**Kick-off: wheeled bomb disposal robot**

Police and army disposal teams need a remotely driven, battery-electric robot that goes to a suspect object, shows it, lifts it or fires a disruptor at it, while people stay back. We will build 25 a year and support them ourselves.

**Access and transport**
- With the arm stowed: at most 1.85 m long, 0.80 m wide (doorways) and 1.45 m high (van).
- Mass at most 320 kg.
- 2.5 km/h on level ground. It must climb building stairs of 35° with a 30 kg load.
- Two hours of mixed work per charge.

**Handling**
- Reach at least 2.2 m ahead of the arm's turning axis, and down to the ground.
- Lift 30 kg at full reach ahead, and 75 kg from the ground close in front.
- Grip objects up to 220 mm across.
- The controls must stop any move that would tip the robot.
- The operator must see ahead, behind and along the gripper.

**Given interfaces**
- Teams have 24 V chargers. Batteries are changed by hand, so none may weigh over 25 kg.
- The certified disruptor is 568 mm long, weighs 5 kg, is held on a 74 mm diameter and puts 1.5 kN into its mount. Its certified control unit runs on 24 V.

**Safety and environment**
- One stop button on the robot must cut all drives and the disruptor's supply, close the brakes and leave the video on.
- It works in heavy rain and mud and is hosed down afterwards.

**Cost**
Works cost should stay below €80,000 per robot. At this volume, tooling has to pay for itself on a few hundred pieces a year at most.

Processes and suppliers are open.

The designer's answer:

**What the brief loads hardest**

Three cases size the robot: 30 kg at full reach, 75 kg close in, and the stair. I allow 285 kg for the robot, with 10 kg of ballast, about 25 kg in the hand (disruptor included) and 31 kg in the boom. These are estimates until weighed.

**Choosing the layout**

| Choice | Taken | Rejected, and why |
|---|---|---|
| Running gear | Six driven wheels on a rigid hull, 555 mm apart | Four wheels 1,110 mm apart: at the top of a 35° stair the edge comes within 43 mm of the axle line, but the belly hangs 62 mm below it, so it grounds. Hinged hull ends: extra joints and drives against the cost aim. |
| Boom | 800 mm plus 500 mm telescope | Fixed boom for 2.2 m: 1,061 mm long, 1,905 mm stowed with the hand ahead. Folding the hand would shorten that, but 75 kg would still load the elbow with 781 N·m instead of 589. |
| Shoulder and elbow | Ball-screw actuators | Rotary reducers: the shoulder needs about 1,590 N·m, over five times the wrist's size 32 unit (281 N·m). |
| Welded structure | Titanium grade 2 | Steel weighs 1.74 times as much at equal thickness. 6061 softens beside welds, and the actuators' foot bores lie about 24 mm from theirs. |

Titanium is dear, so it goes almost only where pieces are welded or carry the arm; the battery straps are the exception. Covers and most machined blocks are aluminium.

**Wheels and stairs**

Each wheel has an 80 N·m gearmotor. On 415 mm tyres, six pull 6 × 80 / 0.2075 = 2,313 N. On 35° with 30 kg, gravity asks 315 × 9.81 × sin 35° = 1,772 N, or about 1,950 N with rolling loss. A stair can leave only two axles of the rigid hull bearing, though: four wheels pull 1,542 N, or 1,928 N at their 100 N·m peak.

The axle runs in two taper bearings in its own housing, so the gearbox carries no wheel load. Half the robot and its 30 kg load on one wheel gives 1.55 kN × 49 mm = 76 N·m, or 29 MPa in the 30 mm axle. Skidding sideways at a friction of 1 adds 322 N·m: 150 MPa in all.

**An arm that lifts from the turret**

With the 680 mm lower arm fully forward and the boom level, the grip point is 591 + 1,300 + 548 = 2,439 mm ahead of the slewing axis.

- **Shoulder:** 30 kg gives 722 N·m and the arm's own weight about 870. Each outer actuator pushes 2π × 10.5 / 0.005 × 0.87 = 11.5 kN. On their shortest lever, 92 mm, the pair gives 2,116 N·m.
- **Elbow:** the middle actuator gives 15.2 kN. I estimate 13.6 kN in the worst pose with 30 kg, still to be tested. With 75 kg drawn in, the elbow needs about 876 N·m; the shortest lever, about 66 mm, gives about 1,000.
- **Middle foot on the turret:** its push also helps to lift the shoulder. The price is that elbow range depends on shoulder angle. With the shoulder forward the stroke doesn't end the elbow, and the rod would meet the box's floor about 20° past the elbow's range, so welded stops on both sides end it 2° past.
- **Foot pins:** at the middle actuator's 20 kN peak, 10 kN × 12.7 mm bends the 16 mm pin to 316 MPa. Stainless 303 would yield, so these three are quenched and tempered 420.
- **Telescope:** an 80 mm tube slides in a 100 mm one. Fully out, the pads are still 202 mm apart. A 571 N·m moment then puts about 2.8 kN on a rear pad, or 2.2 MPa on the acetal that its countersunk screws leave of 30 × 50 mm.
- **Slewing:** 64 N·m × 88/17 = 331 N·m before losses, rated 300. At full reach with 30 kg that holds up to about 11° of side slope.

**Wrist, jaws and disruptor**

Wrist pitch is rated 210 N·m. At 548 mm, 30 kg takes 161, which leaves 49 for the hand, so its centre of mass must lie within 0.2 m of the axis. That is tight, so the hand's balance has to be worked out before release. A level hand with 75 kg would need 403 N·m, above the 372 peak, so heavy loads hang straight down.

The jaws swing on 110 mm parallel links and open about 250 mm. Each presses with 650 N; rubber at 0.7 friction holds 2 × 650 × 0.7 = 910 N against 736 N for 75 kg. That is 1.24 times the load, too little for a suspect object in rain and mud: before release the jaw drive must hold twice the load at the friction measured on wet, muddy rubber, so at least 2 × 736 / (2 × 0.7) = 1,051 N a jaw. The palms leave no room for a thicker motor, and a heavier one would eat into the wrist's 49 N·m.

The disruptor sits on the part of the wrist that does not roll, so recoil bypasses the roll drive. Its line passes 15 mm from the pitch axis: 22.5 N·m. It lies 179 mm to the side, which puts 269 N·m on the slewing drive with the hand level.

**Making 25 a year**

| Pieces | Material | Process and what it asks |
|---|---|---|
| Hull, elbow box | Titanium grade 2 | Laser, brake, TIG; 8 mm inside bends |
| Turret plate and web, arm beams, boom tubes | Titanium grade 2 | Plasma, weld; beams and tubes folded and seam welded to order; turret seat milled after welding |
| Deck | 6061-T6, 25.4 mm | Plasma, mill, ream; ring seat and dowels set the gear centres |
| Ballast plates | Steel S235, 20 mm | Plasma, drill, paint |
| Lids, covers | 5052-H32 | Laser, fold; relieved corners |
| Wrist cheeks, ears, clamp | 6061-T6 | Milled, mostly from two sides |
| Actuator barrels | 6063-T6 | Sawn extrusion; constant section |
| Rim halves | 5052-H32 | Spun: 300 a year suit a former, not press tools |
| Hubs; hub housings; axles | 7075-T6; 6061-T6; 42CrMo4 | Turned, keyways cut |
| Gears | 42CrMo4 | Hobbed from quenched and tempered stock |
| Palms, fingers, outer links; inner links | 7075-T6; 450 HB wear steel | Laser, ream |
| Pivot pins; pivot bushes | Stainless 303 and 420; phosphor bronze | Turned |
| Rear slide pads | Acetal | Milled |
| Gaskets; jaw facings, tube wiper | Foam; NBR | Laser |
| Boards | FR4 | Etched, assembled |

Motors, reducers, bearings, ball screws, tyres, batteries, cameras and radio are bought.

**Power, stop and cables**

Two 12 V, 70 Ah sealed lead batteries in series give 24 V and 1,680 Wh. They cost less than lithium and weigh 21 kg each, so one person can lift them.

The stop button opens one line that holds the main contactor, feeds the drivers' gate supplies and switches their brakes' supply. The disruptor's control unit has no other supply. Video runs from a 12 V rail that the button does not open.

Cables rise through the turret's 68 mm bore, which avoids a slip ring there but limits slewing to ±110°. Buffered stops act 3° beyond. Chains guide cables along the lower arm, and coils follow the telescope.

**Assembly and service**

Weld and paint the structures, fit the wheel drives, then screw in the deck with its ring and slew drive already mounted. Batteries, lids, belly hatch and wheels follow, then turret, lower arm, actuators, boom and wrist. The ballast is screwed to the rear nose last. Latched lids open the batteries. The belly hatch cools the hull's drivers and drops out with their boards still plugged in.

**Check against the brief**

- **Stowed size:** met. 1,644 mm with the hand level ahead (limit 1,850), 725 mm wide (800), 1,286 mm high (1,450).
- **Mass:** 285 kg by estimate against 320, ballast included; to be weighed.
- **Speed:** met on the level, 41 rpm = 3.2 km/h lightly loaded, against 2.5. The 90 A battery limit leaves 1.9 km/h with all wheels at full torque.
- **35° stairs with 30 kg:** not shown. With two axles bearing, each wheel needs 1,950 × 0.2075 / 4 = 101 N·m lasting, so the contacts have to be worked out and, if need be, stronger gearmotors fitted; grip and balance to be tested, with the arm reaching uphill and the ballast in, since it takes weight off the front wheels.
- **Two hours:** 400 W on average would use 800 Wh; to be tested.
- **Reach:** met, 2.44 m against 2.2, and the fingertips touch the ground 1.35 m ahead with the hand hanging.
- **30 kg at full reach:** not yet shown. The drives suffice by calculation, the wrist's only if the hand's centre of mass proves to lie within 0.2 m of its axis; balance passes by 1 kg on estimated weights, so the robot's tipping load has to be measured before release; grip to be tested. To hold twice 30 kg, the present jaws need a friction of 2 × 294 / (2 × 650) = 0.45, which wet, muddy rubber may not give. The actuators hold it, but without ballast about 35 kg would tip the robot there. Working to 75% of that, 30 kg would stop at 2.2 m. For 30 kg there, 40 kg must tip it, which takes at least 5 × 1,884 / 1,217 = 7.7 kg on the rear nose. Three 20 mm steel plates there weigh 10 kg, so 35 + 10 × 1,217 / 1,884 = 41 kg tips the robot, and 75% of that is 31 kg. If the first robot's weight differs from the estimate, the plates are changed to suit.
- **75 kg close in:** missed. The arm's drives suffice by calculation, about 1.2 m ahead of the axis, but the grip has too little margin with the present jaw drive; balance to be tested.
- **220 mm grip:** met, about 250 mm.
- **Tipping guard:** joint encoders, tilt sensor and motor current feed a moment limit; to be tested.
- **Views:** met with five cameras: one ahead, one behind, one along the gripper, one along the boom, one that pans.
- **24 V charging and battery weight:** met, a 24 V socket and 21 kg each against 25.
- **Disruptor:** the 74 mm clamp and 24 V supply fit; recoil to be tested.
- **Stop, rain and hosing:** to be tested. The telescope has no brake; its Tr16 × 4 screw locks only above a friction of about 0.09, so it must be shown to hold when greased and shaken, or get one. The lift and jaw motors lie in the open and still need a specified sealing grade.
- **Cost:** not costed. The rigid hull, lead batteries and lack of press tools serve it. Titanium works against it, as do two barrel profiles for only 27 m a year. The parts list has to be priced against the €80,000, and the two dies compared with milled barrels.

**Weak spots I accept**

- Slewed well to the side, 30 kg may go out only about 0.55 m in the worst pose, so the operator should face the load.
- The arm cannot point into the rear 140°.
- Jaws open more than about 190 mm would meet the disruptor in a full roll, so the controller then keeps roll within 45° of upright.
- The tyres are the only suspension; travel is held to 0.2 m/s with the arm out.

The model that follows doesn't have the stronger jaw drive yet. First the friction has to be measured; then motor, screw, pins and links have to be worked out for the force that it asks, within the palms' width and the wrist's 49 N·m. Please don't release the robot for building before the jaw drive is settled, because a dropped bomb can kill.

design.py (build123d, millimetres) builds the pieces and their assembly, and ends with product, the parts list, where each made piece names the folder of its shop programs. Its other words: bodies: what moves as one, the first standing still; joins: how the copies of a body hold; joints: a tree, each at 0 in the pose drawn; stops: copies that meet at the end of a range; loops: pins that close a linkage; couples: gears, screws, belts and cables; rolls: how it runs on the floor; cables: drawn only; order: each copy with the way it comes from, and how far; show: about six seconds of the product at work; along: threaded on before the wire is fixed; bends: pressed aside as the other moves; carries: the load of its use; yearly: how many are made in a year; spec: the ratings, loads, sizes and flows of such a product; drives: what moves each axis; tools: tool points with their payload; tolerances: datums, sizes and fits that matter, by piece. Part 1 of 6:

FILE: design.py
"""Six-wheeled bomb disposal robot: welded hull, turret, two-link arm with telescope, wrist, gripper and cameras."""
import contextlib
import functools
import math

from build123d import *


# ---------------------------------------------------------------- stock and fits
T2, T25, T3, T5, T6, T8, T10, T13, T16, T19, INCH = 1.9, 2.28, 3.04, 4.76, 6.35, 7.94, 9.53, 12.7, 15.88, 19.05, 25.4
BEND_R, TI_BEND = {T2: 2.5, T25: 2.5, T3: 4}, 8  # inside radii: aluminium by its thickness, and 3 mm titanium, which wants 2.5 thicknesses
GASKET, GASKET_FREE = 2.2, 3.2  # closed-cell EPDM, squeezed by 31%
RUN, PRESS, SLIP, SEAT = 0.06, 0.08, 0.04, 0.03  # off a running shaft, on a pressed bush, off a spigot, between a taper bearing and its seat
BONDED, DOWELLED, BALL_SEAT = 0.02, 0.02, 0.01  # off a shaft under retaining compound, off the hole for an m6 dowel, off a ball bearing's shouldered seat
LEAD_IN, SIDE_PLAY = 0.5, 0.5  # the play: on each side of a pivot between welded pieces
PITCH = {3: 0.5, 4: 0.7, 5: 0.8, 6: 1, 8: 1.25, 10: 1.5, 12: 1.75}
CLEAR = {3: 3.4, 4: 4.5, 5: 5.5, 6: 6.6, 8: 9, 10: 11}
SINK = {3: (6.5, 3.4), 4: (8, 4.4), 5: (10, 5.4), 6: (11, 6.4), 8: (15, 8.5), 10: (18, 10.6)}  # counterbore: across, deep

# ---------------------------------------------------------------- axes
WHEELBASE, TRACK, TYRE_D, TYRE_W = 555, 575, 415, 150
AXLE_Z = TYRE_D / 2
SLEW, SLEW_RANGE = 94.5, 110  # from straight ahead, which is -x
FOOT, SHOULDER = (165, 558), (-15, 545)  # on the turret: forward, up
LOWER_ARM, LEAN, LEAN_RANGE = 680, 137, 110
UPPER_ARM, BOOM_Z, BOOM_RISE, TELESCOPE, ELBOW_RANGE = 800, 50, 18, 500, (-18, 92)
ROD_PIN = (174, -36)  # the middle rod's pin, from the elbow
ELBOW_STOP, ELBOW_STOP_AT = 94, (-93, 60)  # the elbow's turn at which its end stops meet, and where on the boom's box
WRIST_DROP, WRIST_DOWN, WRIST_UP = 43, 120, 30  # from the boom's line
WRIST_FACE, GRIP_X = 160, 548
LIFT_Y = 186  # between the three actuators

# ---------------------------------------------------------------- materials and finishes
TI, AL, AL_SHEET, AL_HARD, AL_EXTRUDED = "titanium grade 2", "aluminium 6061-T6", "aluminium 5052-H32", "aluminium 7075-T6", "aluminium 6063-T6"
STEEL, STAINLESS, BRONZE, ACETAL = "alloy steel 42CrMo4", "stainless steel 303", "phosphor bronze", "acetal (POM)"  # the steel is bought quenched and tempered
PIN_STEEL = "stainless steel 420"  # bought quenched and tempered too: 1.4021 +QT800
GREY, DARK, MID, BLACK, CHEEK_GREY = "#44474d paint", "#26282d paint", "#7c8088 paint", "#15161a paint", "#5e6168 paint"
SILVER, BLASTED, BLACKENED = "aluminium", "titanium", "blackened steel"

UP, DOWN = (Align.CENTER, Align.CENTER, Align.MIN), (Align.CENTER, Align.CENTER, Align.MAX)
WAYS = {"+X": (1, 0, 0), "-X": (-1, 0, 0), "+Y": (0, 1, 0), "-Y": (0, -1, 0), "+Z": (0, 0, 1), "-Z": (0, 0, -1)}
SIDES = ((1, "+Y"), (-1, "-Y"))
PIECES, MAKERS = {}, {}


def made(name, material, finish, **more):
    """Enters a piece that the shop makes."""
    def enter(maker):
        PIECES[name] = {"folder": maker.__name__[5:], "material": material, "finish": finish, **more}
        MAKERS[name] = functools.cache(maker)
        return MAKERS[name]
    return enter


def bought(name, what, finish=None, grams=None, material="steel", **more):
    """Enters a piece that is bought."""
    def enter(maker):
        PIECES[name] = {"bought": what, **({"finish": finish} if finish else {}), **({"grams": grams, "material": material} if grams else {}), **more}
        MAKERS[name] = functools.cache(maker)
        return MAKERS[name]
    return enter


# ---------------------------------------------------------------- patterns
def polar(r, degrees, centre=(0, 0)):
    return centre[0] + r * math.cos(math.radians(degrees)), centre[1] + r * math.sin(math.radians(degrees))


def circle_of(count, across, start=0, centre=(0, 0)):
    return [polar(across / 2, start + 360 * k / count, centre) for k in range(count)]


def corners(a, b, centre=(0, 0)):
    return [(centre[0] + i * a, centre[1] + j * b) for i in (-1, 1) for j in (-1, 1)]


def rounded(x, y, r):
    """The corners of a rectangle between two x and two y, each with its radius."""
    return [(x[0], y[0], r), (x[1], y[0], r), (x[1], y[1], r), (x[0], y[1], r)]


def both_ways(half):
    """An outline from its half at positive x."""
    return [*half, *[(-p[0], *p[1:]) for p in reversed(half)]]


def on(way, level, points=((0, 0),)):
    """Places on the face that looks along `way` at that level; each has its z out of the face."""
    k = "XYZ".index(way[1])
    return [Location(Plane((*p[:k], level, *p[k:]), x_dir=(0, 1, 0) if k == 0 else (1, 0, 0), z_dir=WAYS[way])) for p in points]


def on_edge(a, b, share, ys, out=0):
    """Places on the side a to b of a counter-clockwise outline in x and z."""
    run = Vector(b[0] - a[0], 0, b[1] - a[1])
    normal = Vector(run.Z, 0, -run.X).normalized()
    return [Location(Plane(Vector(a[0], y, a[1]) + run * share + normal * out, x_dir=(0, 1, 0), z_dir=normal)) for y in ys]


def threads(spots, m, depth, pitch=None, male=False):
    return [{"male": male, "d": m, "pitch": pitch or PITCH[m], "from": tuple(s.position), "to": tuple((s * Pos(0, 0, -depth)).position)} for s in spots]


# ---------------------------------------------------------------- outlines
def outline(points):
    """A face through corners (x, y) or (x, y, radius)."""
    ps, ends = [Vector(p[0], p[1]) for p in points], []
    for k, p in enumerate(ps):
        r = points[k][2] if len(points[k]) > 2 else 0
        a, b = (ps[k - 1] - p).normalized(), (ps[(k + 1) % len(ps)] - p).normalized()
        half = math.radians(a.get_angle(b)) / 2
        ends.append((p + a * r / math.tan(half), p + (a + b).normalized() * (r / math.sin(half) - r), p + b * r / math.tan(half)) if r else (p, p, p))
    edges = []
    for k, (start, middle, end) in enumerate(ends):
        if (start - ends[k - 1][2]).length > 1e-6:
            edges.append(Edge.make_line(ends[k - 1][2], start))
        if (end - start).length > 1e-6:
            edges.append(Edge.make_three_point_arc(start, middle, end))
    face = Face(Wire(edges))
    return face if face.normal_at().Z > 0 else -face


def belt(circles):
    """A face drawn tight round circles (x, y, radius), taken counter-clockwise; a negative radius is a hollow."""
    runs = []
    for (x0, y0, r0), (x1, y1, r1) in zip(circles, [*circles[1:], circles[0]]):
        normal = math.degrees(math.atan2(y1 - y0, x1 - x0) - math.acos((r0 - r1) / math.hypot(x1 - x0, y1 - y0)))
        runs.append((polar(r0, normal, (x0, y0)), polar(r1, normal, (x1, y1)), normal))
    edges = []
    for k, (x, y, r) in enumerate(circles):
        if r:
            turn = (runs[k][2] - runs[k - 1][2]) % 360 - (360 if r < 0 else 0)
            edges.append(Edge.make_three_point_arc(runs[k - 1][1], polar(r, runs[k - 1][2] + turn / 2, (x, y)), runs[k][0]))
        edges.append(Edge.make_line(*runs[k][:2]))
    return Face(Wire(edges))


def folded(path, t, r=None):
    """The section of a sheet that has one face on the path, and its thickness to the left (to the right if t is negative)."""
    r, ps = r or BEND_R[abs(t)], [Vector(*p) for p in path]
    runs = [(b - a).normalized() for a, b in zip(ps, ps[1:])]
    near, far = [], []
    for k, p in enumerate(ps):
        a, b = runs[max(k - 1, 0)], runs[min(k, len(runs) - 1)]
        q = p + Vector(-a.Y - b.Y, a.X + b.X) * (t / (1 + a.dot(b)))
        turn = a.cross(b).Z * t
        radii = (0, 0) if abs(turn) < 1e-9 else (r + abs(t), r) if turn > 0 else (r, r + abs(t))
        near.append((p.X, p.Y, radii[0]))
        far.append((q.X, q.Y, radii[1]))
    return outline(near + far[::-1])


def gear(module, teeth, backlash=0.1):
    """An involute spur gear of 20 degrees, with a tooth on +x."""
    pitch, alpha = module * teeth / 2, math.radians(20)
    base, root, tip = pitch * math.cos(alpha), pitch - 1.25 * module, pitch + module
    involute = lambda r: math.tan(a := math.acos(min(base / r, 1))) - a
    half = lambda r: math.degrees((math.pi * module / 2 - backlash) / (2 * pitch) + involute(pitch) - involute(r))
    low, edges = max(base, root), []
    for k in range(teeth):
        at = 360 * k / teeth
        rise, fall = ([polar(r, at + s * half(r)) for r in (low, (low + tip) / 2, tip)] for s in (-1, 1))
        feet = [polar(root, at - half(low)), polar(root, at + half(low)), polar(root, at + 360 / teeth - half(low))]
        edges += [Edge.make_line(feet[0], rise[0])] if low > root else []
        edges += [Edge.make_three_point_arc(*rise), Edge.make_three_point_arc(rise[2], polar(tip, at), fall[2]), Edge.make_three_point_arc(*fall[::-1])]
        edges += [Edge.make_line(fall[0], feet[1])] if low > root else []
        edges.append(Edge.make_three_point_arc(feet[1], polar(root, at + 180 / teeth), feet[2]))
    return Face(Wire(edges))


def meshing(teeth, turned_to, other_teeth, toward):
    """How far a gear is turned to mesh with one of `teeth`, from which it lies in the direction `toward`."""
    return toward + 180 + 180 / other_teeth - (turned_to - toward) * teeth / other_teeth


# ---------------------------------------------------------------- features
def pierce(points, d):
    """Round holes in the open sketch."""
    with Locations(*points):
        Circle(d / 2, mode=Mode.SUBTRACT)


def window(centre, w, h, r):
    """A rounded opening in the open sketch."""
    with Locations(centre):
        RectangleRounded(w, h, r, mode=Mode.SUBTRACT)


def turn(profile):
    """Revolves corners (radius, z) about z."""
    revolve(Plane.XZ * outline(profile), Axis.Z)


def rod(spots, d, length):
    with Locations(*spots):
        Cylinder(d / 2, length, align=UP)


def block(x, y, z, mode=Mode.ADD):
    with Locations((sum(x) / 2, sum(y) / 2, sum(z) / 2)):
        Box(x[1] - x[0], y[1] - y[0], z[1] - z[0], mode=mode)


def prism(face, axis, start, end, mode=Mode.ADD):
    """Extrudes a face along an axis; its x and y are the two other axes in their order."""
    plane = {"X": Plane.YZ.offset(start), "Y": Plane.XZ.offset(-start), "Z": Plane.XY.offset(start)}[axis]
    extrude(plane * face, end - start, dir=WAYS["+" + axis], mode=mode)


def bore(spots, d, depth):
    with Locations(*spots):
        Cylinder(d / 2, depth, align=DOWN, mode=Mode.SUBTRACT)


def tap(spots, m, depth):
    """Blind threads, with the tap drill three pitches deeper."""
    bore(spots, round(m - PITCH[m] + 0.01, 1), depth + 3 * PITCH[m])
    bore(spots, m, depth)


def counterbore(spots, m, depth, deep=None):
    bore(spots, CLEAR[m], depth)
    bore(spots, SINK[m][0], deep or SINK[m][1])


def countersink(spots, m, depth, under=0):
    bore(spots, CLEAR[m], depth)
    with Locations(*spots):
        Cone(m / 2, 1.12 * m + under, 0.62 * m + under, align=DOWN, mode=Mode.SUBTRACT)


KEY = {10: (3, 3, 1.8), 12: (4, 4, 2.8), 20: (6, 6, 3.5), 30: (8, 7, 4)}  # DIN 6885: wide, high, deep in the shaft


def key_top(d):
    return d / 2 + KEY[d][1] - KEY[d][2]


def keyway(d, start, end):
    """A hub's keyway along z, on +x."""
    block((0, key_top(d) + 0.3), (-KEY[d][0] / 2, KEY[d][0] / 2), (start, end), Mode.SUBTRACT)


def fitted_key(d, start, end):
    """The key that a bought shaft comes with."""
    block((0, key_top(d)), (-KEY[d][0] / 2, KEY[d][0] / 2), (start, end))


# ---------------------------------------------------------------- standard parts
# Every thread without a nylock nut takes a threadlocker: medium on screws, high strength on lock nuts, pistons, rods and rod eyes.
# It also seals the threads that pass a wall.
SCREW_NAMES = {"ISO4762": "Cap screw", "ISO7380": "Button screw", "ISO10642": "Countersunk screw", "ISO4026": "Set screw"}
CAP, BUTTON, FLUSH, GRUB = SCREW_NAMES
CAP_HEAD = {3: (5.5, 2.5), 4: (7, 3), 5: (8.5, 4), 6: (10, 5), 8: (13, 6), 10: (16, 8)}  # across, key
BUTTON_HEAD = {3: (5.7, 2), 4: (7.6, 2.5), 5: (9.5, 3), 6: (10.5, 4), 8: (14, 5), 10: (17.5, 6)}


def make_screw(kind, m, length):
    r, tip = m / 2, min(0.12 * m, 0.6)
    wide, key = (CAP_HEAD if kind == CAP else BUTTON_HEAD)[m]
    head, top, socket = {
        CAP: ([(r, 0), (wide / 2, 0), (wide / 2, 0.9 * m), (wide / 2 - 0.09 * m, m)], m, 0.55 * m),
        BUTTON: ([(r, 0), (wide / 2, 0), (wide / 2, 0.1 * m), (0.42 * wide, 0.3 * m), (0.22 * wide, 0.55 * m)], 0.55 * m, 0.33 * m),
        FLUSH: ([(r, -0.62 * m), (1.12 * m, 0)], 0, 0.44 * m),
        GRUB: ([(r, 0)], 0, 0.48 * m)}[kind]
    with BuildPart() as screw:
        turn([(0, -length), (r - tip, -length), (r, tip - length), *head, (0, top)])
        with BuildSketch(Plane.XY.offset(top)):
            RegularPolygon((r if kind == GRUB else key) / 2, 6, major_radius=False)
        extrude(amount=-socket, mode=Mode.SUBTRACT)
    return screw.part


def hexagon(across, start, end):
    prism(outline(circle_of(6, across / math.cos(math.pi / 6))), "Z", start, end)


@bought("Lock nut M12", "ISO4035 M12x1")
def make_lock_nut():
    with BuildPart() as nut:
        hexagon(18, 0, 6)
        Hole(6)
    return nut.part


@bought("Nylock nut M10", "ISO7040 M10")
def make_nylock_nut():
    with BuildPart() as nut:
        hexagon(16, 0, 8.4)
        rod(on("+Z", 0), 15, 11.4)
        Hole(5)
    return nut.part


@bought("Nylock nut M5", "ISO7040 M5")
def make_small_nylock_nut():
    with BuildPart() as nut:
        hexagon(8, 0, 4.7)
        rod(on("+Z", 0), 7.2, 6.2)
        Hole(2.5)
    return nut.part


@bought("Nylock nut M4", "ISO10511 M4")
def make_catch_nut():
    with BuildPart() as nut:
        hexagon(7, 0, 3.2)
        rod(on("+Z", 0), 6.2, 5)
        Hole(2)
    return nut.part


CLINCH_HOLE = 8.7


@bought("Clinch nut M6", "CLINCH M6")
def make_clinch_nut():
    with BuildPart() as nut:
        turn([(3, -0.9), (CLINCH_HOLE / 2, -0.9), (CLINCH_HOLE / 2, 0), (5.5, 0), (5.5, 4), (3, 4)])
    return nut.part


@bought("Clinch stud", "STUD M4x10")
def make_clinch_stud():
    with BuildPart() as stud:
        turn([(0, 0), (2, 0), (2, 9.5), (1.5, 10), (0, 10)])
    return stud.part


PANEL_NUTS = {8: (0.75, 10, 2.5, 0.8), 16: (1.5, 22, 4.5, 8), 22: (1, 25, 3, 4)}  # pitch, across, thick, grams
PANEL_HOLE = {8: 8.2, 16: 16.5, 22: 22.3}
GLAND_H, GLAND_IN = 20, 8


def panel_thread(m, length):
    return threads(on("+Z", 0), m, length, PANEL_NUTS[m][0], True)


def make_panel_nut(m):
    with BuildPart() as nut:
        hexagon(PANEL_NUTS[m][1], -PANEL_NUTS[m][2], 0)
        Hole(m / 2)
    return nut.part


for m, (pitch, across, thick, grams) in PANEL_NUTS.items():
    bought(f"Panel nut M{m}", f"lock nut for panel fittings, M{m} x {pitch}", "nickel", grams, "brass", threads=threads(on("+Z", 0), m, thick, pitch))(functools.partial(make_panel_nut, m))


@bought("Gland M16", "cable gland M16 x 1.5, IP68", "black plastic", 9, "PA6", threads=panel_thread(16, GLAND_IN))
def make_gland():
    with BuildPart() as gland:
        turn([(0, -GLAND_IN), (8, -GLAND_IN), (8, 5.5), (10.5, 5.5), (10.5, 16), (7.5, GLAND_H), (0, GLAND_H)])
        hexagon(19, 0, 3.5)
        Hole(5.2)
    return gland.part


@bought("Clinch standoff", "STANDOFF M3x10")
def make_clinch_standoff():
    with BuildPart() as standoff:
        Cylinder(2.1, STANDOFF, align=UP)
        Hole(1.5)
    return standoff.part


def pillar(m, across, length):
    with BuildPart() as part:
        hexagon(across, 0, length)
        rod(on("-Z", 0), m, 1.5 * m + 1.5)
        bore(on("+Z", length), m, min(2.5 * m, length - 1))
    return part.part


def pillar_threads(m, length):
    return threads(on("+Z", 0), m, 1.5 * m + 1.5, male=True) + threads(on("+Z", length), m, min(2.5 * m, length - 1))


STANDOFF, STANDOFF_HOLE, LOW_PILLAR = 10, 4.2, 10


@bought("Board pillar", "hexagon standoff, male and female, M3 x 10", "brass", 2, "brass", threads=pillar_threads(3, LOW_PILLAR))
def make_board_pillar():
    return pillar(3, 5.5, LOW_PILLAR)


def dowel(d, length):
    with BuildPart() as pin:
        Cylinder(d / 2, length, align=UP)
        chamfer(pin.edges().filter_by(GeomType.CIRCLE), 0.1 * d)
    return pin.part


for name, d, length, grams in (("Inner dowel", 8, 55, 22), ("Outer dowel", 8, 65, 26), ("Cross dowel", 6, 40, 9), ("Fork dowel", 8, 20, 8)):
    bought(name, f"hardened dowel pin {d} m6 x {length}, steel, ISO 8734", "ground steel", grams, "bearing steel 100Cr6")(functools.partial(dowel, d, length))


def ring(inner, outer, length):
    with BuildPart() as part:
        turn([(inner / 2, 0), (outer / 2, 0), (outer / 2, length), (inner / 2, length)])
    return part.part


# ---------------------------------------------------------------- the arm's pivots
PIN_D, PIN_HEAD, PIN_FLANGE = 25, 48, 4
PIN_CIRCLE, FOOT_PIN_CIRCLE = 37, 27
PIN_SCREWS = circle_of(2, PIN_CIRCLE, 90)
BUSH_D, BUSH_FLANGE, BOSS_D, BOSS_L = 32, 4.2, 44, 25
FOOT_PIN_D, FOOT_PIN_HEAD, FOOT_PIN_SCREWS = 16, 38, circle_of(2, FOOT_PIN_CIRCLE, 90)
ELBOW_PIN_TURN, FOOT_PIN_TURN = 60, 75  # these flanges are turned, so that their tapped holes lie beside the load's path
ELBOW_CHEEK_TAPS, FOOT_LUG_TAPS = circle_of(2, PIN_CIRCLE, 90 + ELBOW_PIN_TURN), circle_of(2, FOOT_PIN_CIRCLE, 90 + FOOT_PIN_TURN)


def flanged_pin(d, length, head, screws):
    with BuildPart() as pin:
        r = (d - RUN) / 2
        turn([(0, -length), (r - 1, -length), (r, 1 - length), (r, 0), (head / 2, 0), (head / 2, PIN_FLANGE - LEAD_IN), (head / 2 - LEAD_IN, PIN_FLANGE), (0, PIN_FLANGE)])
        bore(on("+Z", PIN_FLANGE, screws), CLEAR[5], PIN_FLANGE)
    return pin.part


@made("Arm pin", STAINLESS, "stainless steel")
def make_arm_pin():
    return flanged_pin(PIN_D, 39, PIN_HEAD, PIN_SCREWS)


@made("Elbow pin", STAINLESS, "stainless steel")
def make_elbow_pin():
    return flanged_pin(PIN_D, 63, PIN_HEAD, PIN_SCREWS)


@made("Wrist pin", STAINLESS, "stainless steel")
def make_wrist_pin():
    return flanged_pin(PIN_D, 23, PIN_HEAD, PIN_SCREWS)


@made("Foot pin", PIN_STEEL, "stainless steel")
def make_foot_pin():
    return flanged_pin(FOOT_PIN_D, 51, FOOT_PIN_HEAD, FOOT_PIN_SCREWS)


@made("Pivot bush", BRONZE, "bronze")
def make_pivot_bush():
    r, outer, c = (PIN_D + PRESS / 2) / 2, (BUSH_D + PRESS) / 2, LEAD_IN  # the bore closes to 25 when it is pressed in
    with BuildPart() as bush:
        turn([(r, -19), (outer - c, -19), (outer, c - 19), (outer, 0), (20, 0), (20, BUSH_FLANGE), (r + c, BUSH_FLANGE), (r, BUSH_FLANGE - c)])
    return bush.part


@made("Pivot boss", TI, GREY)
def make_pivot_boss():
    r, outer, c = BUSH_D / 2, BOSS_D / 2, LEAD_IN
    with BuildPart() as boss:
        turn([(r, -BOSS_L), (outer - c, -BOSS_L), (outer, c - BOSS_L), (outer, 0), (r + c, 0), (r, -c)])
    return boss.part


# ---------------------------------------------------------------- wheels: z points out of the hull's side
HULL_Y = 180
RIM_Z, RIM_SEAT, RIM_D, RIM_PILOT = TRACK / 2 - HULL_Y, 203.2, 234, 103  # 8 inch bead seat
RIM_PATH = [(RIM_PILOT / 2, 0), (80, 0), (88, 19), (RIM_SEAT / 2, 28), (RIM_SEAT / 2, 60), (RIM_D / 2, 66)]
RIM_BEND = 4
RIM_BOLTS, CAP_SCREWS = circle_of(3, 124), circle_of(4, 44, 45)
VALVE_AT = Rot(0, 0, 60) * on_edge(RIM_PATH[1], RIM_PATH[2], 0.55, [0], -T3)[0] * Rot(180, 0, 0)
KNOBS = 26
HUB_FACE, HUB_TOP, HUB_D, HUB_NOSE = RIM_Z - T3, 113, 146, 45
AXLE_D, STUB_D, STUB_END, AXLE_END = 30, 20, -42, 110
CUP_D, CUP_W, TAPER_W, INNER_CUP, OUTER_CUP = 62, 14, 17.25, 16, 50  # 30206, back to back
SPIGOT_D, HUB_FLANGE, HOUSING_END, SEAL_W = 70, 10, 78, 7
DRIVE_SCREWS = circle_of(6, 88, 30)
AXLE_KEYS = {STUB_D: (-25, 28), AXLE_D: (94, 28)}  # middle, length
WHEEL_MOTOR = "planetary gear motor 24 V 380 W 20 A, 85 to 1, 80 N m at 35 rpm, 41 rpm lightly loaded, spring brake, encoder"


@bought("Tyre", "knobby tyre 16 x 6.00-8 with inner tube, 415 x 150, 200 kg", "#3a3c3f rubber", 3700, "rubber")
def make_tyre():
    seat, top, side, step = RIM_SEAT / 2 - 0.3, TYRE_D / 2, TYRE_W / 2, 360 / KNOBS  # the beads stretch over their seats
    half = [(42, seat), (55, seat), (60.5, 105), (65.5, 118), (72, 134), (side - 1, 152), (73, 168), (68, 184), (58, 195), (40, 199)]
    lining = [(44, 188), (62, 170), (62, 138), (42, 114)]
    section = [(r, z) for z, r in both_ways(half) + both_ways(lining[::-1])[::-1]]
    with BuildPart() as tyre:
        turn(section)
        knobs = []
        for s in (1, -1):
            shoulder = Plane.XZ * outline([(172, 69 * s), (176, side * s), (197, side * s), (top - 1, 64 * s), (top, 44 * s), (192, 44 * s)])
            crown = Plane.XZ * outline([(195, 5 * s), (top, 7 * s), (top, 33 * s), (195, 35 * s)])
            ribs = [Rot(0, 0, a) * Solid.revolve(shoulder, 0.22 * step, Axis.Z) for a in (-0.27 * step, 0.05 * step)]
            lug = Rot(0, 0, 0.22 * step) * Solid.revolve(crown, 0.56 * step, Axis.Z)
            knobs += [Rot(0, 0, (k + (s < 0) / 2) * step) * knob for k in range(KNOBS) for knob in (*ribs, lug)]
        add(knobs, clean=False)
    return tyre.part


@made("Rim half", AL_SHEET, "polished aluminium")
def make_rim_half():
    with BuildPart() as rim:
        revolve(Plane.XZ * folded(RIM_PATH, T3, RIM_BEND), Axis.Z)
        bore(on("+Z", T3, RIM_BOLTS), CLEAR[10], T3)
        bore([VALVE_AT * Pos(0, 0, 1)], 8, T3 + 2)
    return rim.part


@bought("Valve", "tube valve stem with cap", "black rubber", 10, "rubber")
def make_valve():
    with BuildPart() as valve:
        turn([(0, -T3), (4, -T3), (4, 0.5), (5.5, 0.5), (3, 7), (3, 13), (4.5, 13), (4.5, 23), (0, 23)])
    return valve.part


@made("Hub", AL_HARD, SILVER)
def make_hub():
    nose, r, pilot, c = OUTER_CUP + TAPER_W, AXLE_D / 2, RIM_PILOT / 2 - 0.15, 1
    with BuildPart() as hub:
        turn([(r, nose + c), (r + c, nose), (HUB_NOSE / 2 - 1, nose), (HUB_NOSE / 2, nose + 1.5), (HUB_NOSE / 2, 84), (32, HUB_FACE - 15), (HUB_D / 2, HUB_FACE - 15),
              (HUB_D / 2, HUB_FACE), (pilot, HUB_FACE), (pilot, HUB_TOP - 1), (pilot - 1, HUB_TOP), (r, HUB_TOP)])
        keyway(AXLE_D, nose, HUB_TOP)
        bore(on("+Z", HUB_FACE, RIM_BOLTS), 10, 15)
        tap(on("+Z", HUB_TOP, CAP_SCREWS), 4, 10)
    return hub.part


@made("Hub cap", AL, SILVER)
def make_hub_cap():
    with BuildPart() as cap:
        turn([(0, 0), (51, 0), (51, 3), (44, 7), (30, 10), (0, 10)])
        countersink(on("+Z", 10), 10, 10)
        countersink(on("+Z", 10, CAP_SCREWS), 4, 10)
    return cap.part


@made("Axle", STEEL, BLACKENED)
def make_axle():
    seat, r, tight, stub = INNER_CUP - TAPER_W, AXLE_D / 2, (AXLE_D + SEAT) / 2, (STUB_D - SLIP) / 2
    with BuildPart() as axle:
        turn([(0, STUB_END), (stub - 1, STUB_END), (stub, STUB_END + 1), (stub, -6), (19, -6), (19, seat), (tight, seat), (tight, seat + 16), (r, seat + 17),
              (r, OUTER_CUP + TAPER_W), (r - SLIP / 2, OUTER_CUP + TAPER_W + 1), (r - SLIP / 2, AXLE_END - 1), (r - 1, AXLE_END), (0, AXLE_END)])
        tap(on("+Z", AXLE_END), 10, 20)
        for d, (middle, length) in AXLE_KEYS.items():
            with BuildSketch(Plane.YZ.offset(d / 2 - KEY[d][2])):
                with Locations((0, middle)):
                    SlotOverall(length, KEY[d][0], rotation=90)
            extrude(amount=KEY[d][2], mode=Mode.SUBTRACT)
    return axle.part


def parallel_key(d):
    with BuildPart() as key:
        with BuildSketch(Plane.YZ):
            SlotOverall(AXLE_KEYS[d][1], KEY[d][0], rotation=90)
        extrude(amount=KEY[d][1])
    return key.part


@bought("Drive key", "parallel key DIN 6885 A 6 x 6 x 28", "bright steel", 8)
def make_drive_key():
    return parallel_key(STUB_D)


@bought("Hub key", "parallel key DIN 6885 A 8 x 7 x 28", "bright steel", 12)
def make_hub_key():
    return parallel_key(AXLE_D)


@made("Hub housing", AL, SILVER)
def make_hub_housing():
    r, spigot, c = (CUP_D - SEAT) / 2, (SPIGOT_D - SLIP) / 2, LEAD_IN
    end = -T5 - 3
    with BuildPart() as housing:
        turn([(r + c, end), (spigot - c, end), (spigot, end + c), (spigot, 0), (53, 0), (53, HUB_FLANGE), (37, HUB_FLANGE), (37, HOUSING_END - 1), (36, HOUSING_END),
              (r + c, HOUSING_END), (r, HOUSING_END - c), (r, OUTER_CUP), (r - 3, OUTER_CUP), (r - 3, INNER_CUP), (r, INNER_CUP), (r, end + c)])
        bore(on("+Z", HUB_FLANGE, DRIVE_SCREWS), CLEAR[8], HUB_FLANGE)
    return housing.part


@made("Bearing spacer", STEEL, BLACKENED)
def make_bearing_spacer():
    """Faced to suit its pair of bearings, for 0.05 of end play."""
    return ring(AXLE_D + 0.2, 37, OUTER_CUP - INNER_CUP + 2 * (TAPER_W - 16))


@bought("Hub bearing cup", "taper roller bearing 30206, 30 x 62 x 17.25", "ground steel", 76, "bearing steel 100Cr6")
def make_hub_bearing_cup():
    with BuildPart() as cup:
        turn([(24.75, 0), (CUP_D / 2 - 1, 0), (CUP_D / 2, 1), (CUP_D / 2, CUP_W), (28.2, CUP_W)])
    return cup.part


@bought("Hub bearing cone", "taper roller bearing 30206, 30 x 62 x 17.25", "ground steel", 154, "bearing steel 100Cr6")
def make_hub_bearing_cone():
    with BuildPart() as cone:
        turn([(AXLE_D / 2, TAPER_W - 16), (19, TAPER_W - 16), (19, 2.5), (25.32, 2.5), (28.16, CUP_W), (23, 15.5), (23, TAPER_W), (AXLE_D / 2, TAPER_W)])
    return cone.part


@bought("Hub seal", "shaft seal, double lip, 45 x 62 x 7", "black rubber", 22, "rubber NBR")
def make_hub_seal():
    with BuildPart() as seal:
        turn([(HUB_NOSE / 2, 2), (24.5, 2), (24.5, 5), (29, 5), (29, 0), (CUP_D / 2, 0), (CUP_D / 2, SEAL_W), (HUB_NOSE / 2, SEAL_W)])
    return seal.part


@bought("Wheel gearmotor", WHEEL_MOTOR, BLACK, 4700, threads=threads(on("+Z", 0, DRIVE_SCREWS), 8, 18))
def make_wheel_gearmotor():
    with BuildPart() as motor:
        turn([(0, -158), (36, -158), (38, -156), (38, -136), (49, -136), (49, -57), (50, -56), (50, 0), (SPIGOT_D / 2, 0), (SPIGOT_D / 2, -3.5), (16, -3.5), (16, -8), (18, -8), (18, -46), (0, -46)])
        bore(on("+Z", 0, DRIVE_SCREWS), 8, 18)
    return motor.part


@bought("Wheel gearmotor output", WHEEL_MOTOR, "bright steel", 300)
def make_wheel_gearmotor_output():
    with BuildPart() as output:
        turn([(0, -45.9), (17.95, -45.9), (17.95, -8.1), (15.95, -8.1), (15.95, -3.6), (STUB_D / 2 + LEAD_IN, -3.6), (STUB_D / 2, -4.1), (STUB_D / 2, -40), (0, -40)])
        keyway(STUB_D, -40, 0)
    return output.part


# ---------------------------------------------------------------- hull
HULL_X, FLOOR_Z, DECK_Z, GUARD_Z, GUARD_Y, GUARD_X, GUARD_END = 160, 152, 434, 461, 345, 150, (245, 336)
HULL_IN, DECK_LOW, LIP = HULL_Y - T5, DECK_Z - INCH, 4  # the sides stand a lip beyond the floor, for the weld
DECK_SCREWS = [(x, DECK_Z - INCH / 2) for x in (-135, -70, 70, 135)]
BOX_NEAR, BOX_HATCH, BOX_SEAM = GUARD_END[0], 495, 560  # a battery bay's opening, and the floor's end
FRONT, REAR = (366, 4.5), (394, 16)  # the lid's seat: height at the deck's end, slope
NOSE = [(595, FLOOR_Z), (632, 189), (632, 235), (585, 288), (BOX_HATCH, 288)]
COWL = [(HULL_X + 0.3, DECK_Z), (186, DECK_Z), GUARD_END]
LATCH_X, LATCH_SCREWS = {FRONT: 92, REAR: 112}, [(-7, -54), (7, -54)]
DUCT, DUCT_Z = (104, 32), 290  # cable slots in the walls
BOARD, BOARD_T, BOARD_HOLES = (130, 88), 1.6, corners(60, 39)
DRIVER_PORTS, CONTROL_PORTS = [(x, 30) for x in (-45, -19, 11, 41)], [(x, 36) for x in (-36, 0, 36)]
DRIVER_ON, DRIVER_KEY, DRIVER_SPARE, DRIVER_FUSE = (-45, -8), (-45, 19), (60, -2), (-45, 2)  # supply on to the next driver, key switch, 12 V out
DRIVER_TOOL = (60.5, 28)  # 24 V out of RUN, for a tool
DRIVER_BUS, DRIVER_SENSORS = [(-60.5, 16), (-60.5, -16)], [(x + 1, y + 9) for x, y in DRIVER_PORTS[1:]]
POWER_MINUS, POWER_PLUS, POWER_FEEDS = (-56, 22), (56, -2), [(x, 31) for x in range(-40, 41, 20)]  # feeds: rear, front, middle, boom, turret
POWER_BUS, POWER_SIGNALS = [(x + 10, 25) for x, _ in POWER_FEEDS[:3]], [(x, -38) for x in (-42, -26, 0, 28)]  # controller, stop button, turret, contactor
SINK_BAR, SINK_AT, GAP_PAD = (88, 14, 8), (11, 17), 2.5  # under a driver's bridges
HULL_BOARDS = [Pos(x, y, 0) * Rot(0, 0, math.copysign(90, x)) for x, y in corners(93, 78)]
WALL_BOARD = on("+X", T3 - HULL_X, [(0, 357)])[0]  # the controller, on the front wall
HATCH, HATCH_Z, HATCH_SCREWS = (139, 145), FLOOR_Z - T6, corners(45, 161) + corners(132, 161)  # the opening by its half sizes
HATCH_SEAL = (144, 150.5, 7)  # the groove: its middle in x and y, and its width
HULL_DRAINS = both_ways([(124, 0)])  # one is the lowest point on any slope fore or aft
GEAR_GUARD_SCREWS = circle_of(3, 260, 30)
CONTACTOR_AT, CONTACTOR_SCREWS, CONTACTOR_FOOT = (50, 372), both_ways([(34, 0)]), 6
RING_SCREWS, RING_BOLTS, RING_H, RING_D, RING_Z = circle_of(12, 270, 15), circle_of(12, 184, 15), 35, 295, DECK_Z - 6  # slewing ring 160 x 295, sunk in the deck
SLEW_MODULE, SLEW_TEETH, PINION_TEETH, SLEW_FACE, PINION_WAY = 2.5, 88, 17, 16, -30
SLEW_SPIGOT = 160 - SLIP, 3  # centres the gear in the ring's bore
PINION_AT = polar(SLEW_MODULE * (SLEW_TEETH + PINION_TEETH) / 2, PINION_WAY)
SLEW_MOUNT = Pos(*PINION_AT) * Rot(0, 0, PINION_WAY)
ADAPTER_SCREWS, ADAPTER_DOWELS, SLEW_MOTOR_SCREWS, SLEW_PILOT = [(2, 54), (2, -54), (36, -38)], [(-8, 70), (-8, -70)], circle_of(4, 65, 45), 50
SLEW_LOW, PINION_HUB = RING_Z - 1.5 - SLEW_FACE, 18
SLEW_STOP, SLEW_STOP_R = SLEW_RANGE + 3, 157.5  # end stops between the slewing ring and the drum
DOG_L, DOG_H, SLEW_BUFFER = 32, 29, (16, 12, 20)  # the buffer: wide, thick, high
SLEW_BLOCK_ANGLE, SLEW_BLOCK_SCREWS = 19, [(SLEW_STOP_R, y) for y in (-14, 0, 14)]  # from a block's middle to the dog that has met it
SLEW_BLOCKS = [Pos(0, 0, DECK_Z) * Rot(0, 0, 180 + s * (SLEW_STOP + SLEW_BLOCK_ANGLE)) for s, _ in SIDES]
SLEW_RING = "bolted crossed roller bearing 160 x 295 x 35, sealed, static 173 kN"
SLEW_MOTOR = "planetary gear motor 24 V 100 W, 288 to 1, 10.4 rpm, 64 N m, output on taper bearings for 5 kN, spring brake, absolute encoder"


def seat_z(end, x):
    return end[0] - (x - BOX_NEAR + LIP) * math.tan(math.radians(end[1]))


def lid_frame(end):
    return Pos(BOX_NEAR - LIP, 0, end[0]) * Rot(0, end[1], 0)


def side_half(end):
    """From the nose's foot over the lid's seat to the mudguard."""
    far, bend = BOX_HATCH + LIP, TI_BEND + T3
    return [(597, FLOOR_Z - LIP, 10), (636, 187, 10), (636, 237, 10), (587, 292, 10), (far, 292, 3), (far, seat_z(end, far)), (BOX_NEAR, seat_z(end, BOX_NEAR)),
            GUARD_END, (*COWL[1], bend), (GUARD_X, GUARD_Z, bend)]


@made("Hull side", TI, GREY)
def make_hull_side():
    """One plate from nose to tail, with all three axles."""
    axles = [(k * WHEELBASE, AXLE_Z) for k in (-1, 0, 1)]
    with BuildPart() as side:
        with BuildSketch(Plane.XZ):
            add(outline([*side_half(REAR), *[(-x, *rest) for x, *rest in side_half(FRONT)[::-1]]]))
            pierce(axles, SPIGOT_D + 0.3)
            pierce([(x + a, z + b) for x, z in axles for a, b in DRIVE_SCREWS], CLEAR[8])
            pierce(DECK_SCREWS, CLEAR[8])
        extrude(amount=T5 / 2, both=True)
        for end, way in ((REAR, 0), (FRONT, 180)):
            bore([Rot(0, 0, way) * lid_frame(end) * Pos(LATCH_X[end], 0, 0) * spot for spot in on("+Y", T5 / 2, LATCH_SCREWS)], 5, T5)
    return side.part


@made("Hull floor", TI, GREY)
def make_hull_floor():
    with BuildPart() as floor:
        with BuildSketch(Plane.XY.offset(FLOOR_Z)):
            Rectangle(2 * BOX_SEAM, 2 * HULL_IN)
            window((0, 0), 2 * HATCH[0], 2 * HATCH[1], 2)
            pierce(HATCH_SCREWS, CLINCH_HOLE)
        extrude(amount=T3)
    return floor.part


def duct(more):
    w, h = DUCT[0] / 2 + more, DUCT[1] / 2 + more
    return outline([(y, DUCT_Z + z, h - 2) for y, z in ((-w, -h), (w, -h), (w, h), (-w, h))])


def hull_wall(holes, d):
    """Parts the middle bay from a battery's, and carries the deck."""
    with BuildPart() as wall:
        with BuildSketch(Plane.YZ.offset(HULL_X - T3)):
            add(outline(rounded((-HULL_IN, HULL_IN), (FLOOR_Z + T3, DECK_LOW), 0)))
            add(duct(0), mode=Mode.SUBTRACT)
            pierce(holes, d)
        extrude(amount=T3)
    return wall.part


@made("Front wall", TI, GREY)
def make_front_wall():
    return hull_wall([(y, WALL_BOARD.position.Z + z) for y, z in BOARD_HOLES], STANDOFF_HOLE)


@made("Rear wall", TI, GREY)
def make_rear_wall():
    return hull_wall([(CONTACTOR_AT[0] + y, CONTACTOR_AT[1]) for y, _ in CONTACTOR_SCREWS], CLINCH_HOLE)


@bought("Slot grommet", "oval rubber grommet for a slot of 104 x 32 in 3 mm", "black rubber", 8, "rubber EPDM")
def make_slot_grommet():
    with BuildPart() as grommet:
        prism(duct(0.6), "X", HULL_X - T3 - 2, HULL_X - T3)
        prism(duct(0), "X", HULL_X - T3, HULL_X)
        prism(duct(3), "X", HULL_X, HULL_X + 2)
        prism(duct(-2), "X", HULL_X - T3 - 2, HULL_X + 2, Mode.SUBTRACT)
    return grommet.part


@made("Cowl", TI, GREY)
def make_cowl():
    """Leads from the deck down to a battery bay's sill; rain runs off over the sides."""
    with BuildPart() as cowl:
        prism(folded(COWL, -T3, TI_BEND), "Y", -HULL_IN, HULL_IN)
    return cowl.part


def bay_sill(end):
    with BuildPart() as sill:
        block((BOX_NEAR, BOX_NEAR + T3), (-HULL_IN, HULL_IN), (GUARD_END[1] - LIP, seat_z(end, BOX_NEAR + T3)))
    return sill.part


@made("Front sill", TI, GREY)
def make_front_sill():
    return bay_sill(FRONT)


@made("Rear sill", TI, GREY)
def make_rear_sill():
    return bay_sill(REAR)


def hatch_seal(less):
    x, y, w = HATCH_SEAL[0], HATCH_SEAL[1], HATCH_SEAL[2] - less
    RectangleRounded(2 * x + w, 2 * y + w, 6 + w / 2)
    RectangleRounded(2 * x - w, 2 * y - w, 6 - w / 2, mode=Mode.SUBTRACT)


@made("Belly hatch", AL, GREY)
def make_belly_hatch():
    """The drivers' cold plate. It drops out with their boards and the fuses, and opens the way to the hull's motors."""
    with BuildPart() as hatch:
        with BuildSketch(Plane.XY.offset(HATCH_Z)):
            RectangleRounded(2 * HATCH[0] + 24, 2 * HULL_IN - 6, 6)
            pierce(HATCH_SCREWS, CLEAR[6])
            pierce(HULL_DRAINS, 16)
        extrude(amount=T6)
        bore([place * spot for place in HULL_BOARDS for spot in on("+Z", FLOOR_Z, BOARD_HOLES)], 3, T6)
        with BuildSketch(Plane.XY.offset(FLOOR_Z)):
            hatch_seal(0)
        extrude(amount=-GASKET, mode=Mode.SUBTRACT)
    return hatch.part


@bought("Drain valve", "one-way drain valve M16 x 1.5, IP67 from outside", "nickel", 14, "brass", threads=panel_thread(16, 6))
def make_drain_valve():
    with BuildPart() as valve:
        turn([(0, -6), (8, -6), (8, 0), (0, 0)])
        hexagon(19, 0, 4)
        Hole(3)
    return valve.part


@made("Hatch gasket", "foam", "black foam")
def make_hatch_gasket():
    with BuildPart() as gasket:
        with BuildSketch(Plane.XY.offset(FLOOR_Z - GASKET)):
            hatch_seal(1)
        extrude(amount=GASKET_FREE)
    return gasket.part


@made("Heat sink", AL, SILVER)
def make_heat_sink():
    with BuildPart() as bar:
        Box(*SINK_BAR, align=UP)
    return bar.part


@bought("Gap pad", "thermal gap pad 88 x 14 x 2.5, 3 W/mK, adhesive on one side", "#8d9094 rubber", 9, "silicone")
def make_gap_pad():
    with BuildPart() as pad:
        Box(*SINK_BAR[:2], GAP_PAD, align=UP)
    return pad.part


@made("Mudguard", TI, GREY)
def make_mudguard():
    with BuildPart() as guard:
        prism(folded(both_ways([GUARD_END, (GUARD_X, GUARD_Z)]), T3, TI_BEND), "Y", HULL_Y, GUARD_Y)
    return guard.part


@bought("Contactor", "contactor 24 V 200 A, coil 24 V 0.3 A with diode", "black plastic", 430, "PA6-GF30")
def make_contactor():
    with BuildPart() as contactor:
        prism(belt([(*CONTACTOR_SCREWS[1], 7), (0, -10, 14), (*CONTACTOR_SCREWS[0], 7), (0, 10, 14)]), "Z", 0, CONTACTOR_FOOT)
        rod(on("+Z", 0), 46, 54)
        rod(on("+Z", 54, [(-12, 0), (12, 0)]), 8, 12)
        bore(on("-Z", 0, CONTACTOR_SCREWS), CLEAR[6], CONTACTOR_FOOT)
    return contactor.part


@made("Deck", AL, DARK)
def make_deck():
    """It is milled to suit the welded hull, and bedded in sealant. The ring's milled seat and the adapter's dowels fix the slew gears' centres."""
    edge = HULL_IN - 0.1
    with BuildPart() as deck:
        block((-HULL_X, HULL_X), (-edge, edge), (DECK_LOW, DECK_Z))
        bore(on("+Z", DECK_Z), RING_D + 0.1, DECK_Z - RING_Z)
        bore(on("+Z", DECK_Z), 240, INCH)
        bore(on("-Z", DECK_LOW, [PINION_AT]), 52, RING_Z - DECK_LOW - 1.2)  # closed above, so that no finger reaches the pinion
        bore(on("+Z", RING_Z, RING_SCREWS), 10, RING_Z - DECK_LOW)
        tap([SLEW_MOUNT * spot for spot in on("-Z", DECK_LOW, ADAPTER_SCREWS)], 8, 13)
        bore([SLEW_MOUNT * spot for spot in on("-Z", DECK_LOW, ADAPTER_DOWELS)], 8 - DOWELLED, 13)
        tap(on("-Z", DECK_LOW, GEAR_GUARD_SCREWS), 4, 9)
        tap([place * spot for place in SLEW_BLOCKS for spot in on("+Z", 0, SLEW_BLOCK_SCREWS)], 6, 13)
        for s, way in SIDES:
            tap(on(way, s * edge, DECK_SCREWS), 8, 18)
    return deck.part


@made("Slew stop block", AL, SILVER)
def make_slew_stop_block():
    """Stops the turret before it winds up its cables. Both ends slant to face the dog, so that it fits either side."""
    (wide, thick, high), slant = SLEW_BUFFER, math.radians(SLEW_BLOCK_ANGLE)
    end = [(x, x * math.tan(slant) - (DOG_L / 2 + thick) / math.cos(slant)) for x in (SLEW_STOP_R + wide / 2, SLEW_STOP_R - wide / 2)]
    with BuildPart() as stop:
        prism(outline([*end, *[(x, -y) for x, y in reversed(end)]]), "Z", 0, high)
        bore(on("+Z", high, SLEW_BLOCK_SCREWS), CLEAR[6], high)
    return stop.part


@bought("Slew buffer", "polyurethane buffer pad 20 x 16 x 12, 90 Shore A", "#c8a040 rubber", 5, "TPU")
def make_slew_buffer():
    with BuildPart() as pad:
        Box(*SLEW_BUFFER, align=UP)
    return pad.part


def adapter_outline(more):
    return belt([(x, y, r + more) for x, y, r in ((*ADAPTER_DOWELS[1], 9), (*ADAPTER_SCREWS[2], 10), (0, 0, 42), (*ADAPTER_DOWELS[0], 9), (-1, 0, 42))])


@made("Gear guard", AL_SHEET, SILVER)
def make_gear_guard():
    """Keeps fingers and the turret's cables off the slew gear."""
    with BuildPart() as guard:
        with BuildSketch(Plane.XY.offset(DECK_LOW - T2)):
            Circle(138)
            pierce([(0, 0)], 130)
            pierce(GEAR_GUARD_SCREWS, CLEAR[4])
            add(SLEW_MOUNT * adapter_outline(1.5), mode=Mode.SUBTRACT)
        extrude(amount=T2)
    return guard.part


@bought("Slewing ring outer", SLEW_RING, "ground steel", 6546, "bearing steel")
def make_slewing_ring_outer():
    with BuildPart() as race:
        turn([(114, 0), (RING_D / 2 - 1, 0), (RING_D / 2, 1), (RING_D / 2, RING_H), (114, RING_H), (114, 26), (122.5, RING_H / 2), (114, 9)])
        counterbore(on("+Z", RING_H, RING_SCREWS), 10, RING_H)
    return race.part


@bought("Slewing ring inner", SLEW_RING, "ground steel", 4854, "bearing steel", threads=threads(on("+Z", RING_H, RING_BOLTS), 10, RING_H))
def make_slewing_ring_inner():
    with BuildPart() as race:
        turn([(80, 0), (113.5, 0), (113.5, 8.6), (122.4, RING_H / 2), (113.5, 26.4), (113.5, RING_H), (80, RING_H)])
        bore(on("+Z", RING_H, RING_BOLTS), 10, RING_H)
    return race.part


@made("Slew gear", STEEL, BLACKENED)
def make_slew_gear():
    low, (d, high) = -SLEW_FACE - 1.5, SLEW_SPIGOT
    with BuildPart() as wheel:
        prism(gear(SLEW_MODULE, SLEW_TEETH, 0.15), "Z", low, -1.5)
        turn([(0, -1.5), (104, -1.5), (104, 0), (d / 2, 0), (d / 2, high - 0.5), (d / 2 - 0.5, high), (0, high)])
        Hole(75)
        chamfer(wheel.edges(Select.LAST).filter_by(GeomType.CIRCLE).filter_by(lambda e: e.radius < 76), 1)
        counterbore(on("-Z", low, RING_BOLTS[::2]), 10, -low)
    return wheel.part


@made("Slew pinion", STEEL, BLACKENED)
def make_slew_pinion():
    """The hub makes room for a key 32 long: 80 MPa on its flank at the motor's 64 N m."""
    with BuildPart() as pinion:
        prism(gear(SLEW_MODULE, PINION_TEETH, 0.15), "Z", 0, SLEW_FACE)
        rod(on("-Z", 0), 35, PINION_HUB)
        Hole(10)
        keyway(20, -PINION_HUB, SLEW_FACE)
    return pinion.part

@made("Slew adapter", AL, SILVER)
def make_slew_adapter():
    with BuildPart() as plate:
        prism(adapter_outline(0), "Z", -T19, 0)
        Hole(SLEW_PILOT / 2)
        counterbore(on("+Z", 0, SLEW_MOTOR_SCREWS), 6, T19)
        bore(on("+Z", 0, ADAPTER_SCREWS), CLEAR[8], T19)
        bore(on("+Z", 0, ADAPTER_DOWELS), 8, T19)
    return plate.part


def gearmotor(d, length, gearbox, pilot, shaft, screws, m):
    """A gearmotor behind its face at z = 0: gearbox, motor, and a cap over brake and encoder."""
    r = d / 2
    with BuildPart() as case:
        turn([(0, -length), (r - 2, -length), (r - 1, 1 - length), (r - 1, -0.82 * length), (r - 2, -0.82 * length), (r - 2, -0.8 * length), (r - 0.5, -0.8 * length), (r - 0.5, -gearbox),
              (r, -gearbox), (r, 0), (pilot / 2, 0), (pilot / 2, 2), (shaft / 2 + 0.05, 2), (shaft / 2 + 0.05, -20), (0, -20)])
        bore(on("+Z", 0, screws), m, 2.5 * m)
    return case.part


@bought("Slew gearmotor", SLEW_MOTOR, BLACK, 4420, threads=threads(on("+Z", 0, SLEW_MOTOR_SCREWS), 6, 15))
def make_slew_gearmotor():
    return gearmotor(80, 180, 95, SLEW_PILOT - SLIP, 25, SLEW_MOTOR_SCREWS, 6)


@bought("Slew gearmotor shaft", SLEW_MOTOR, "bright steel", 180)
def make_slew_gearmotor_shaft():
    seat, r = SLEW_LOW - PINION_HUB - DECK_LOW + T19, (20 - BONDED) / 2
    end = seat + PINION_HUB + SLEW_FACE
    with BuildPart() as shaft:
        turn([(0, -19.9), (12.5, -19.9), (12.5, seat), (r, seat), (r, end - LEAD_IN), (r - LEAD_IN, end), (0, end)])
        fitted_key(20, seat + 1, end - 1)
    return shaft.part


def bare_board(pegs=()):
    with BuildPart() as board:
        with BuildSketch():
            Rectangle(*BOARD)
            pierce(BOARD_HOLES, 3.2)
            if pegs:
                pierce(pegs, 2.4)
        extrude(amount=BOARD_T)
    return board.part


@made("Motor driver", "FR4", "green")
def make_motor_driver():
    return bare_board([DRIVER_FUSE])


@made("Power board", "FR4", "green")
def make_power_board():
    return bare_board()


@made("Controller", "FR4", "green")
def make_controller():
    return bare_board()


# ---------------------------------------------------------------- battery bays: x points away from the deck
LID_X, LID_Y, LID_SKIRT, LID_HEEL = (-4, 278), HULL_Y + 0.5, 24, {FRONT: 11, REAR: 24}  # the heel: the skirt over the cowl
CATCH_SCREWS = [(-8, -8), (8, -8)]
HANDLE_Y, HANDLE_X, HANDLE_SPAN, HANDLE_H = 150, 125, 150, 52
BRACKET_X, BRACKET_SCREWS, BRACKET_PIVOT = 110, [(0, -25), (0, 25)], (20, 60)
STOP_AT, STOP_SCREWS, SHROUD_H, STOP_LEAD_HOLE = (78, 102), circle_of(3, 45), 52, 10
LID_GLAND, LID_VENT = {FRONT: (28, 112), REAR: (28, -112)}, {FRONT: (135, 95), REAR: (135, -95)}
BATTERY, BATTERY_X, BATTERY_LOW = (175, 278, 175), 365, FLOOR_Z + T3  # upright, in an LB3 case
BATTERY_POSTS, SHELF = [(-57, 110), (-57, -110)], (60, 155)  # plus and minus; the ledge that they stand on: wide, high
STRAP_X, STRAP_W, STRAP_PAD, STRAP_Y, STOP_H = 400, 30, 10, 158, 20
STRAP_Z = BATTERY_LOW + BATTERY[2] + 0.7 * STRAP_PAD
CHARGE_AT, RIB_Y = (530, 0), 125  # the charging socket, on the rear nose
BALLAST, BALLAST_PLATES, BALLAST_SCREWS = (240, 90, 20), 3, [(y, 212) for y in (-90, -30, 30, 90)]  # between the rear nose's ribs; a plate: wide, high, thick


def end_nose(end):
    with BuildPart() as nose:
        prism(folded([(BOX_SEAM, FLOOR_Z), *NOSE, (BOX_HATCH, seat_z(end, BOX_HATCH))], T3, TI_BEND), "Y", -HULL_IN, HULL_IN)
        if end == REAR:
            bore(on("+Z", NOSE[-1][1], [CHARGE_AT]), PANEL_HOLE[22], T3)
            bore(on("+X", NOSE[1][0], BALLAST_SCREWS), CLINCH_HOLE, T3)
    return nose.part


@made("Front nose", TI, BLASTED)
def make_front_nose():
    return end_nose(FRONT)


@made("Rear nose", TI, BLASTED)
def make_rear_nose():
    return end_nose(REAR)


@made("Ballast plate", "steel S235", GREY)
def make_ballast_plate():
    """Three of them let the arm hold 30 kg at full reach. They stay inside the tyres' outline, clear of any step."""
    (w, h, t), x, z = BALLAST, NOSE[1][0], BALLAST_SCREWS[0][1]
    with BuildPart() as plate:
        prism(outline(rounded((-w / 2, w / 2), (z - h / 2, z + h / 2), 6)), "X", x, x + t)
        bore(on("+X", x + t, BALLAST_SCREWS), CLEAR[6], t)
    return plate.part


@made("Nose rib", TI, GREY)
def make_nose_rib():
    with BuildPart() as rib:
        prism(folded([(NOSE[0][0] + 6, FLOOR_Z + 6), *NOSE[1:4], (BOX_SEAM, NOSE[3][1])], -8, TI_BEND + T3), "Y", -T5 / 2, T5 / 2)
    return rib.part


@bought("Charging socket", "sealed panel socket 22 mm, 2 poles, 24 V 20 A, with cap", "black plastic", 40, "PA6", threads=panel_thread(22, 14))
def make_charging_socket():
    with BuildPart() as socket:
        turn([(0, -18), (10, -18), (10, -14), (11, -14), (11, 0), (16, 0), (16, 4), (14, 4), (14, 15), (12, 17), (0, 17)])
    return socket.part


def box_section(w, h, wall, r):
    RectangleRounded(w, h, r)
    RectangleRounded(w - 2 * wall, h - 2 * wall, r - wall, mode=Mode.SUBTRACT)


def tray(x, y, top, skirt, t, ends=None):
    """A lid with its top face at `top` and four skirts; the corners are relieved. ends: the two skirts across x, if they differ."""
    r, (back, front) = BEND_R[t] + t, ends or (skirt, skirt)
    prism(folded([(x[0], top - back), (x[0], top), (x[1], top), (x[1], top - front)], -t), "Y", r + 1 - y, y - r - 1)
    prism(folded([(-y, top - skirt), (-y, top), (y, top), (y, top - skirt)], -t), "X", x[0] + r + 1, x[1] - r - 1)


def lid(end):
    top = GASKET + T25
    with BuildPart() as part:
        tray((LID_X[0] - T25, LID_X[1] + T25), LID_Y + T25, top, LID_SKIRT, T25, (LID_HEEL[end], LID_SKIRT))
        bore(on("+Z", top, corners(HANDLE_SPAN / 2, HANDLE_Y, (HANDLE_X, 0))), CLEAR[6], T25)
        bore(on("+Z", top, [(BRACKET_X + x, y) for x, y in BRACKET_SCREWS]), CLEAR[5], T25)
        bore(on("+Z", top, [LID_GLAND[end], LID_VENT[end]]), PANEL_HOLE[16], T25)
        for s, way in SIDES:
            bore(on(way, s * (LID_Y + T25), [(LATCH_X[end] + x, z) for x, z in CATCH_SCREWS]), 4, T25)
        if end == REAR:
            bore(on("+Z", top, [STOP_AT]), STOP_LEAD_HOLE, T25)
            bore(on("+Z", top, [(STOP_AT[0] + x, STOP_AT[1] + y) for x, y in STOP_SCREWS]), CLEAR[4], T25)
    return part.part


@made("Front lid", AL_SHEET, "#55585e paint")
def make_front_lid():
    return lid(FRONT)


@made("Rear lid", AL_SHEET, "#55585e paint")
def make_rear_lid():
    return lid(REAR)


@made("Lid gasket", "foam", "black foam")
def make_lid_gasket():
    with BuildPart() as gasket:
        with BuildSketch(Plane.XY.offset(GASKET)):
            add(outline([(x, y, 8) for x, y in ((0, 2.5 - LID_Y), (270, 2.5 - LID_Y), (270, LID_Y - 2.5), (0, LID_Y - 2.5))]))
            window((130, 0), 232, 2 * (LID_Y - 14), 6)
        extrude(amount=-GASKET_FREE)
    return gasket.part


@bought("Lid vent", "domed breather vent 64, M16 x 1.5", "#55585e plastic", 22, "PA6", threads=panel_thread(16, GLAND_IN))
def make_lid_vent():
    with BuildPart() as vent:
        turn([(5, -GLAND_IN), (8, -GLAND_IN), (8, 0), (28, 0), (28, 2), (32, 2), (31, 6), (22, 11), (10, 13), (0, 13), (0, 6), (5, 6)])
    return vent.part


@bought("Latch", "toggle latch 125 x 32, stainless, 1600 N", "stainless steel", 120, "stainless steel")
def make_latch():
    with BuildPart() as latch:
        prism(outline([(-16, -30, 3), (-16, -68), (-12, -76), (-12, -135, 4), (12, -135, 4), (12, -76), (16, -68), (16, -30, 3)]), "Y", 0, 14)
        prism(outline([(11, -136), (15, -136), (15, -95)]), "X", -16, 16, Mode.SUBTRACT)
        block((-12, 12), (5, 14), (-45, -33), Mode.SUBTRACT)
        block((-15, 15), (8, 12), (-31, -14))
        block((-12, 12), (8, 12), (-30, -17), Mode.SUBTRACT)
        counterbore(on("+Y", 14, LATCH_SCREWS), 5, 14, 11)
    return latch.part


@bought("Latch catch", "catch plate for the toggle latch, 26 wide, stainless", "stainless steel", 14, "stainless steel")
def make_latch_catch():
    with BuildPart() as catch:
        prism(outline([(0, -20), (10, -20), (10, -17), (2, -17), (2, -3), (0, -3)]), "X", -11.5, 11.5)
        block((-13, 13), (0, 2), (-15, -3))
        bore(on("+Y", 2, CATCH_SCREWS), CLEAR[4], 2)
    return catch.part


HANDLE_SCREWS = [(-HANDLE_SPAN / 2, 0), (HANDLE_SPAN / 2, 0)]


@bought("Handle", "bridge handle, 150 between M6 inserts", "black plastic", 95, "PA6-GF30", threads=threads(on("-Z", 0, HANDLE_SCREWS), 6, 14))
def make_handle():
    a = HANDLE_SPAN / 2
    with BuildPart() as handle:
        prism(outline(both_ways([(a - 17, HANDLE_H - 20, 8), (a - 14, 0), (a + 14, 0), (a + 10, HANDLE_H, 20)])), "Y", -12, 12)
        fillet([e for e in handle.edges() if abs(e.center().Y) > 11.9 and e.center().Z > 1], 4)
        bore(on("-Z", 0, HANDLE_SCREWS), 6, 14)
    return handle.part
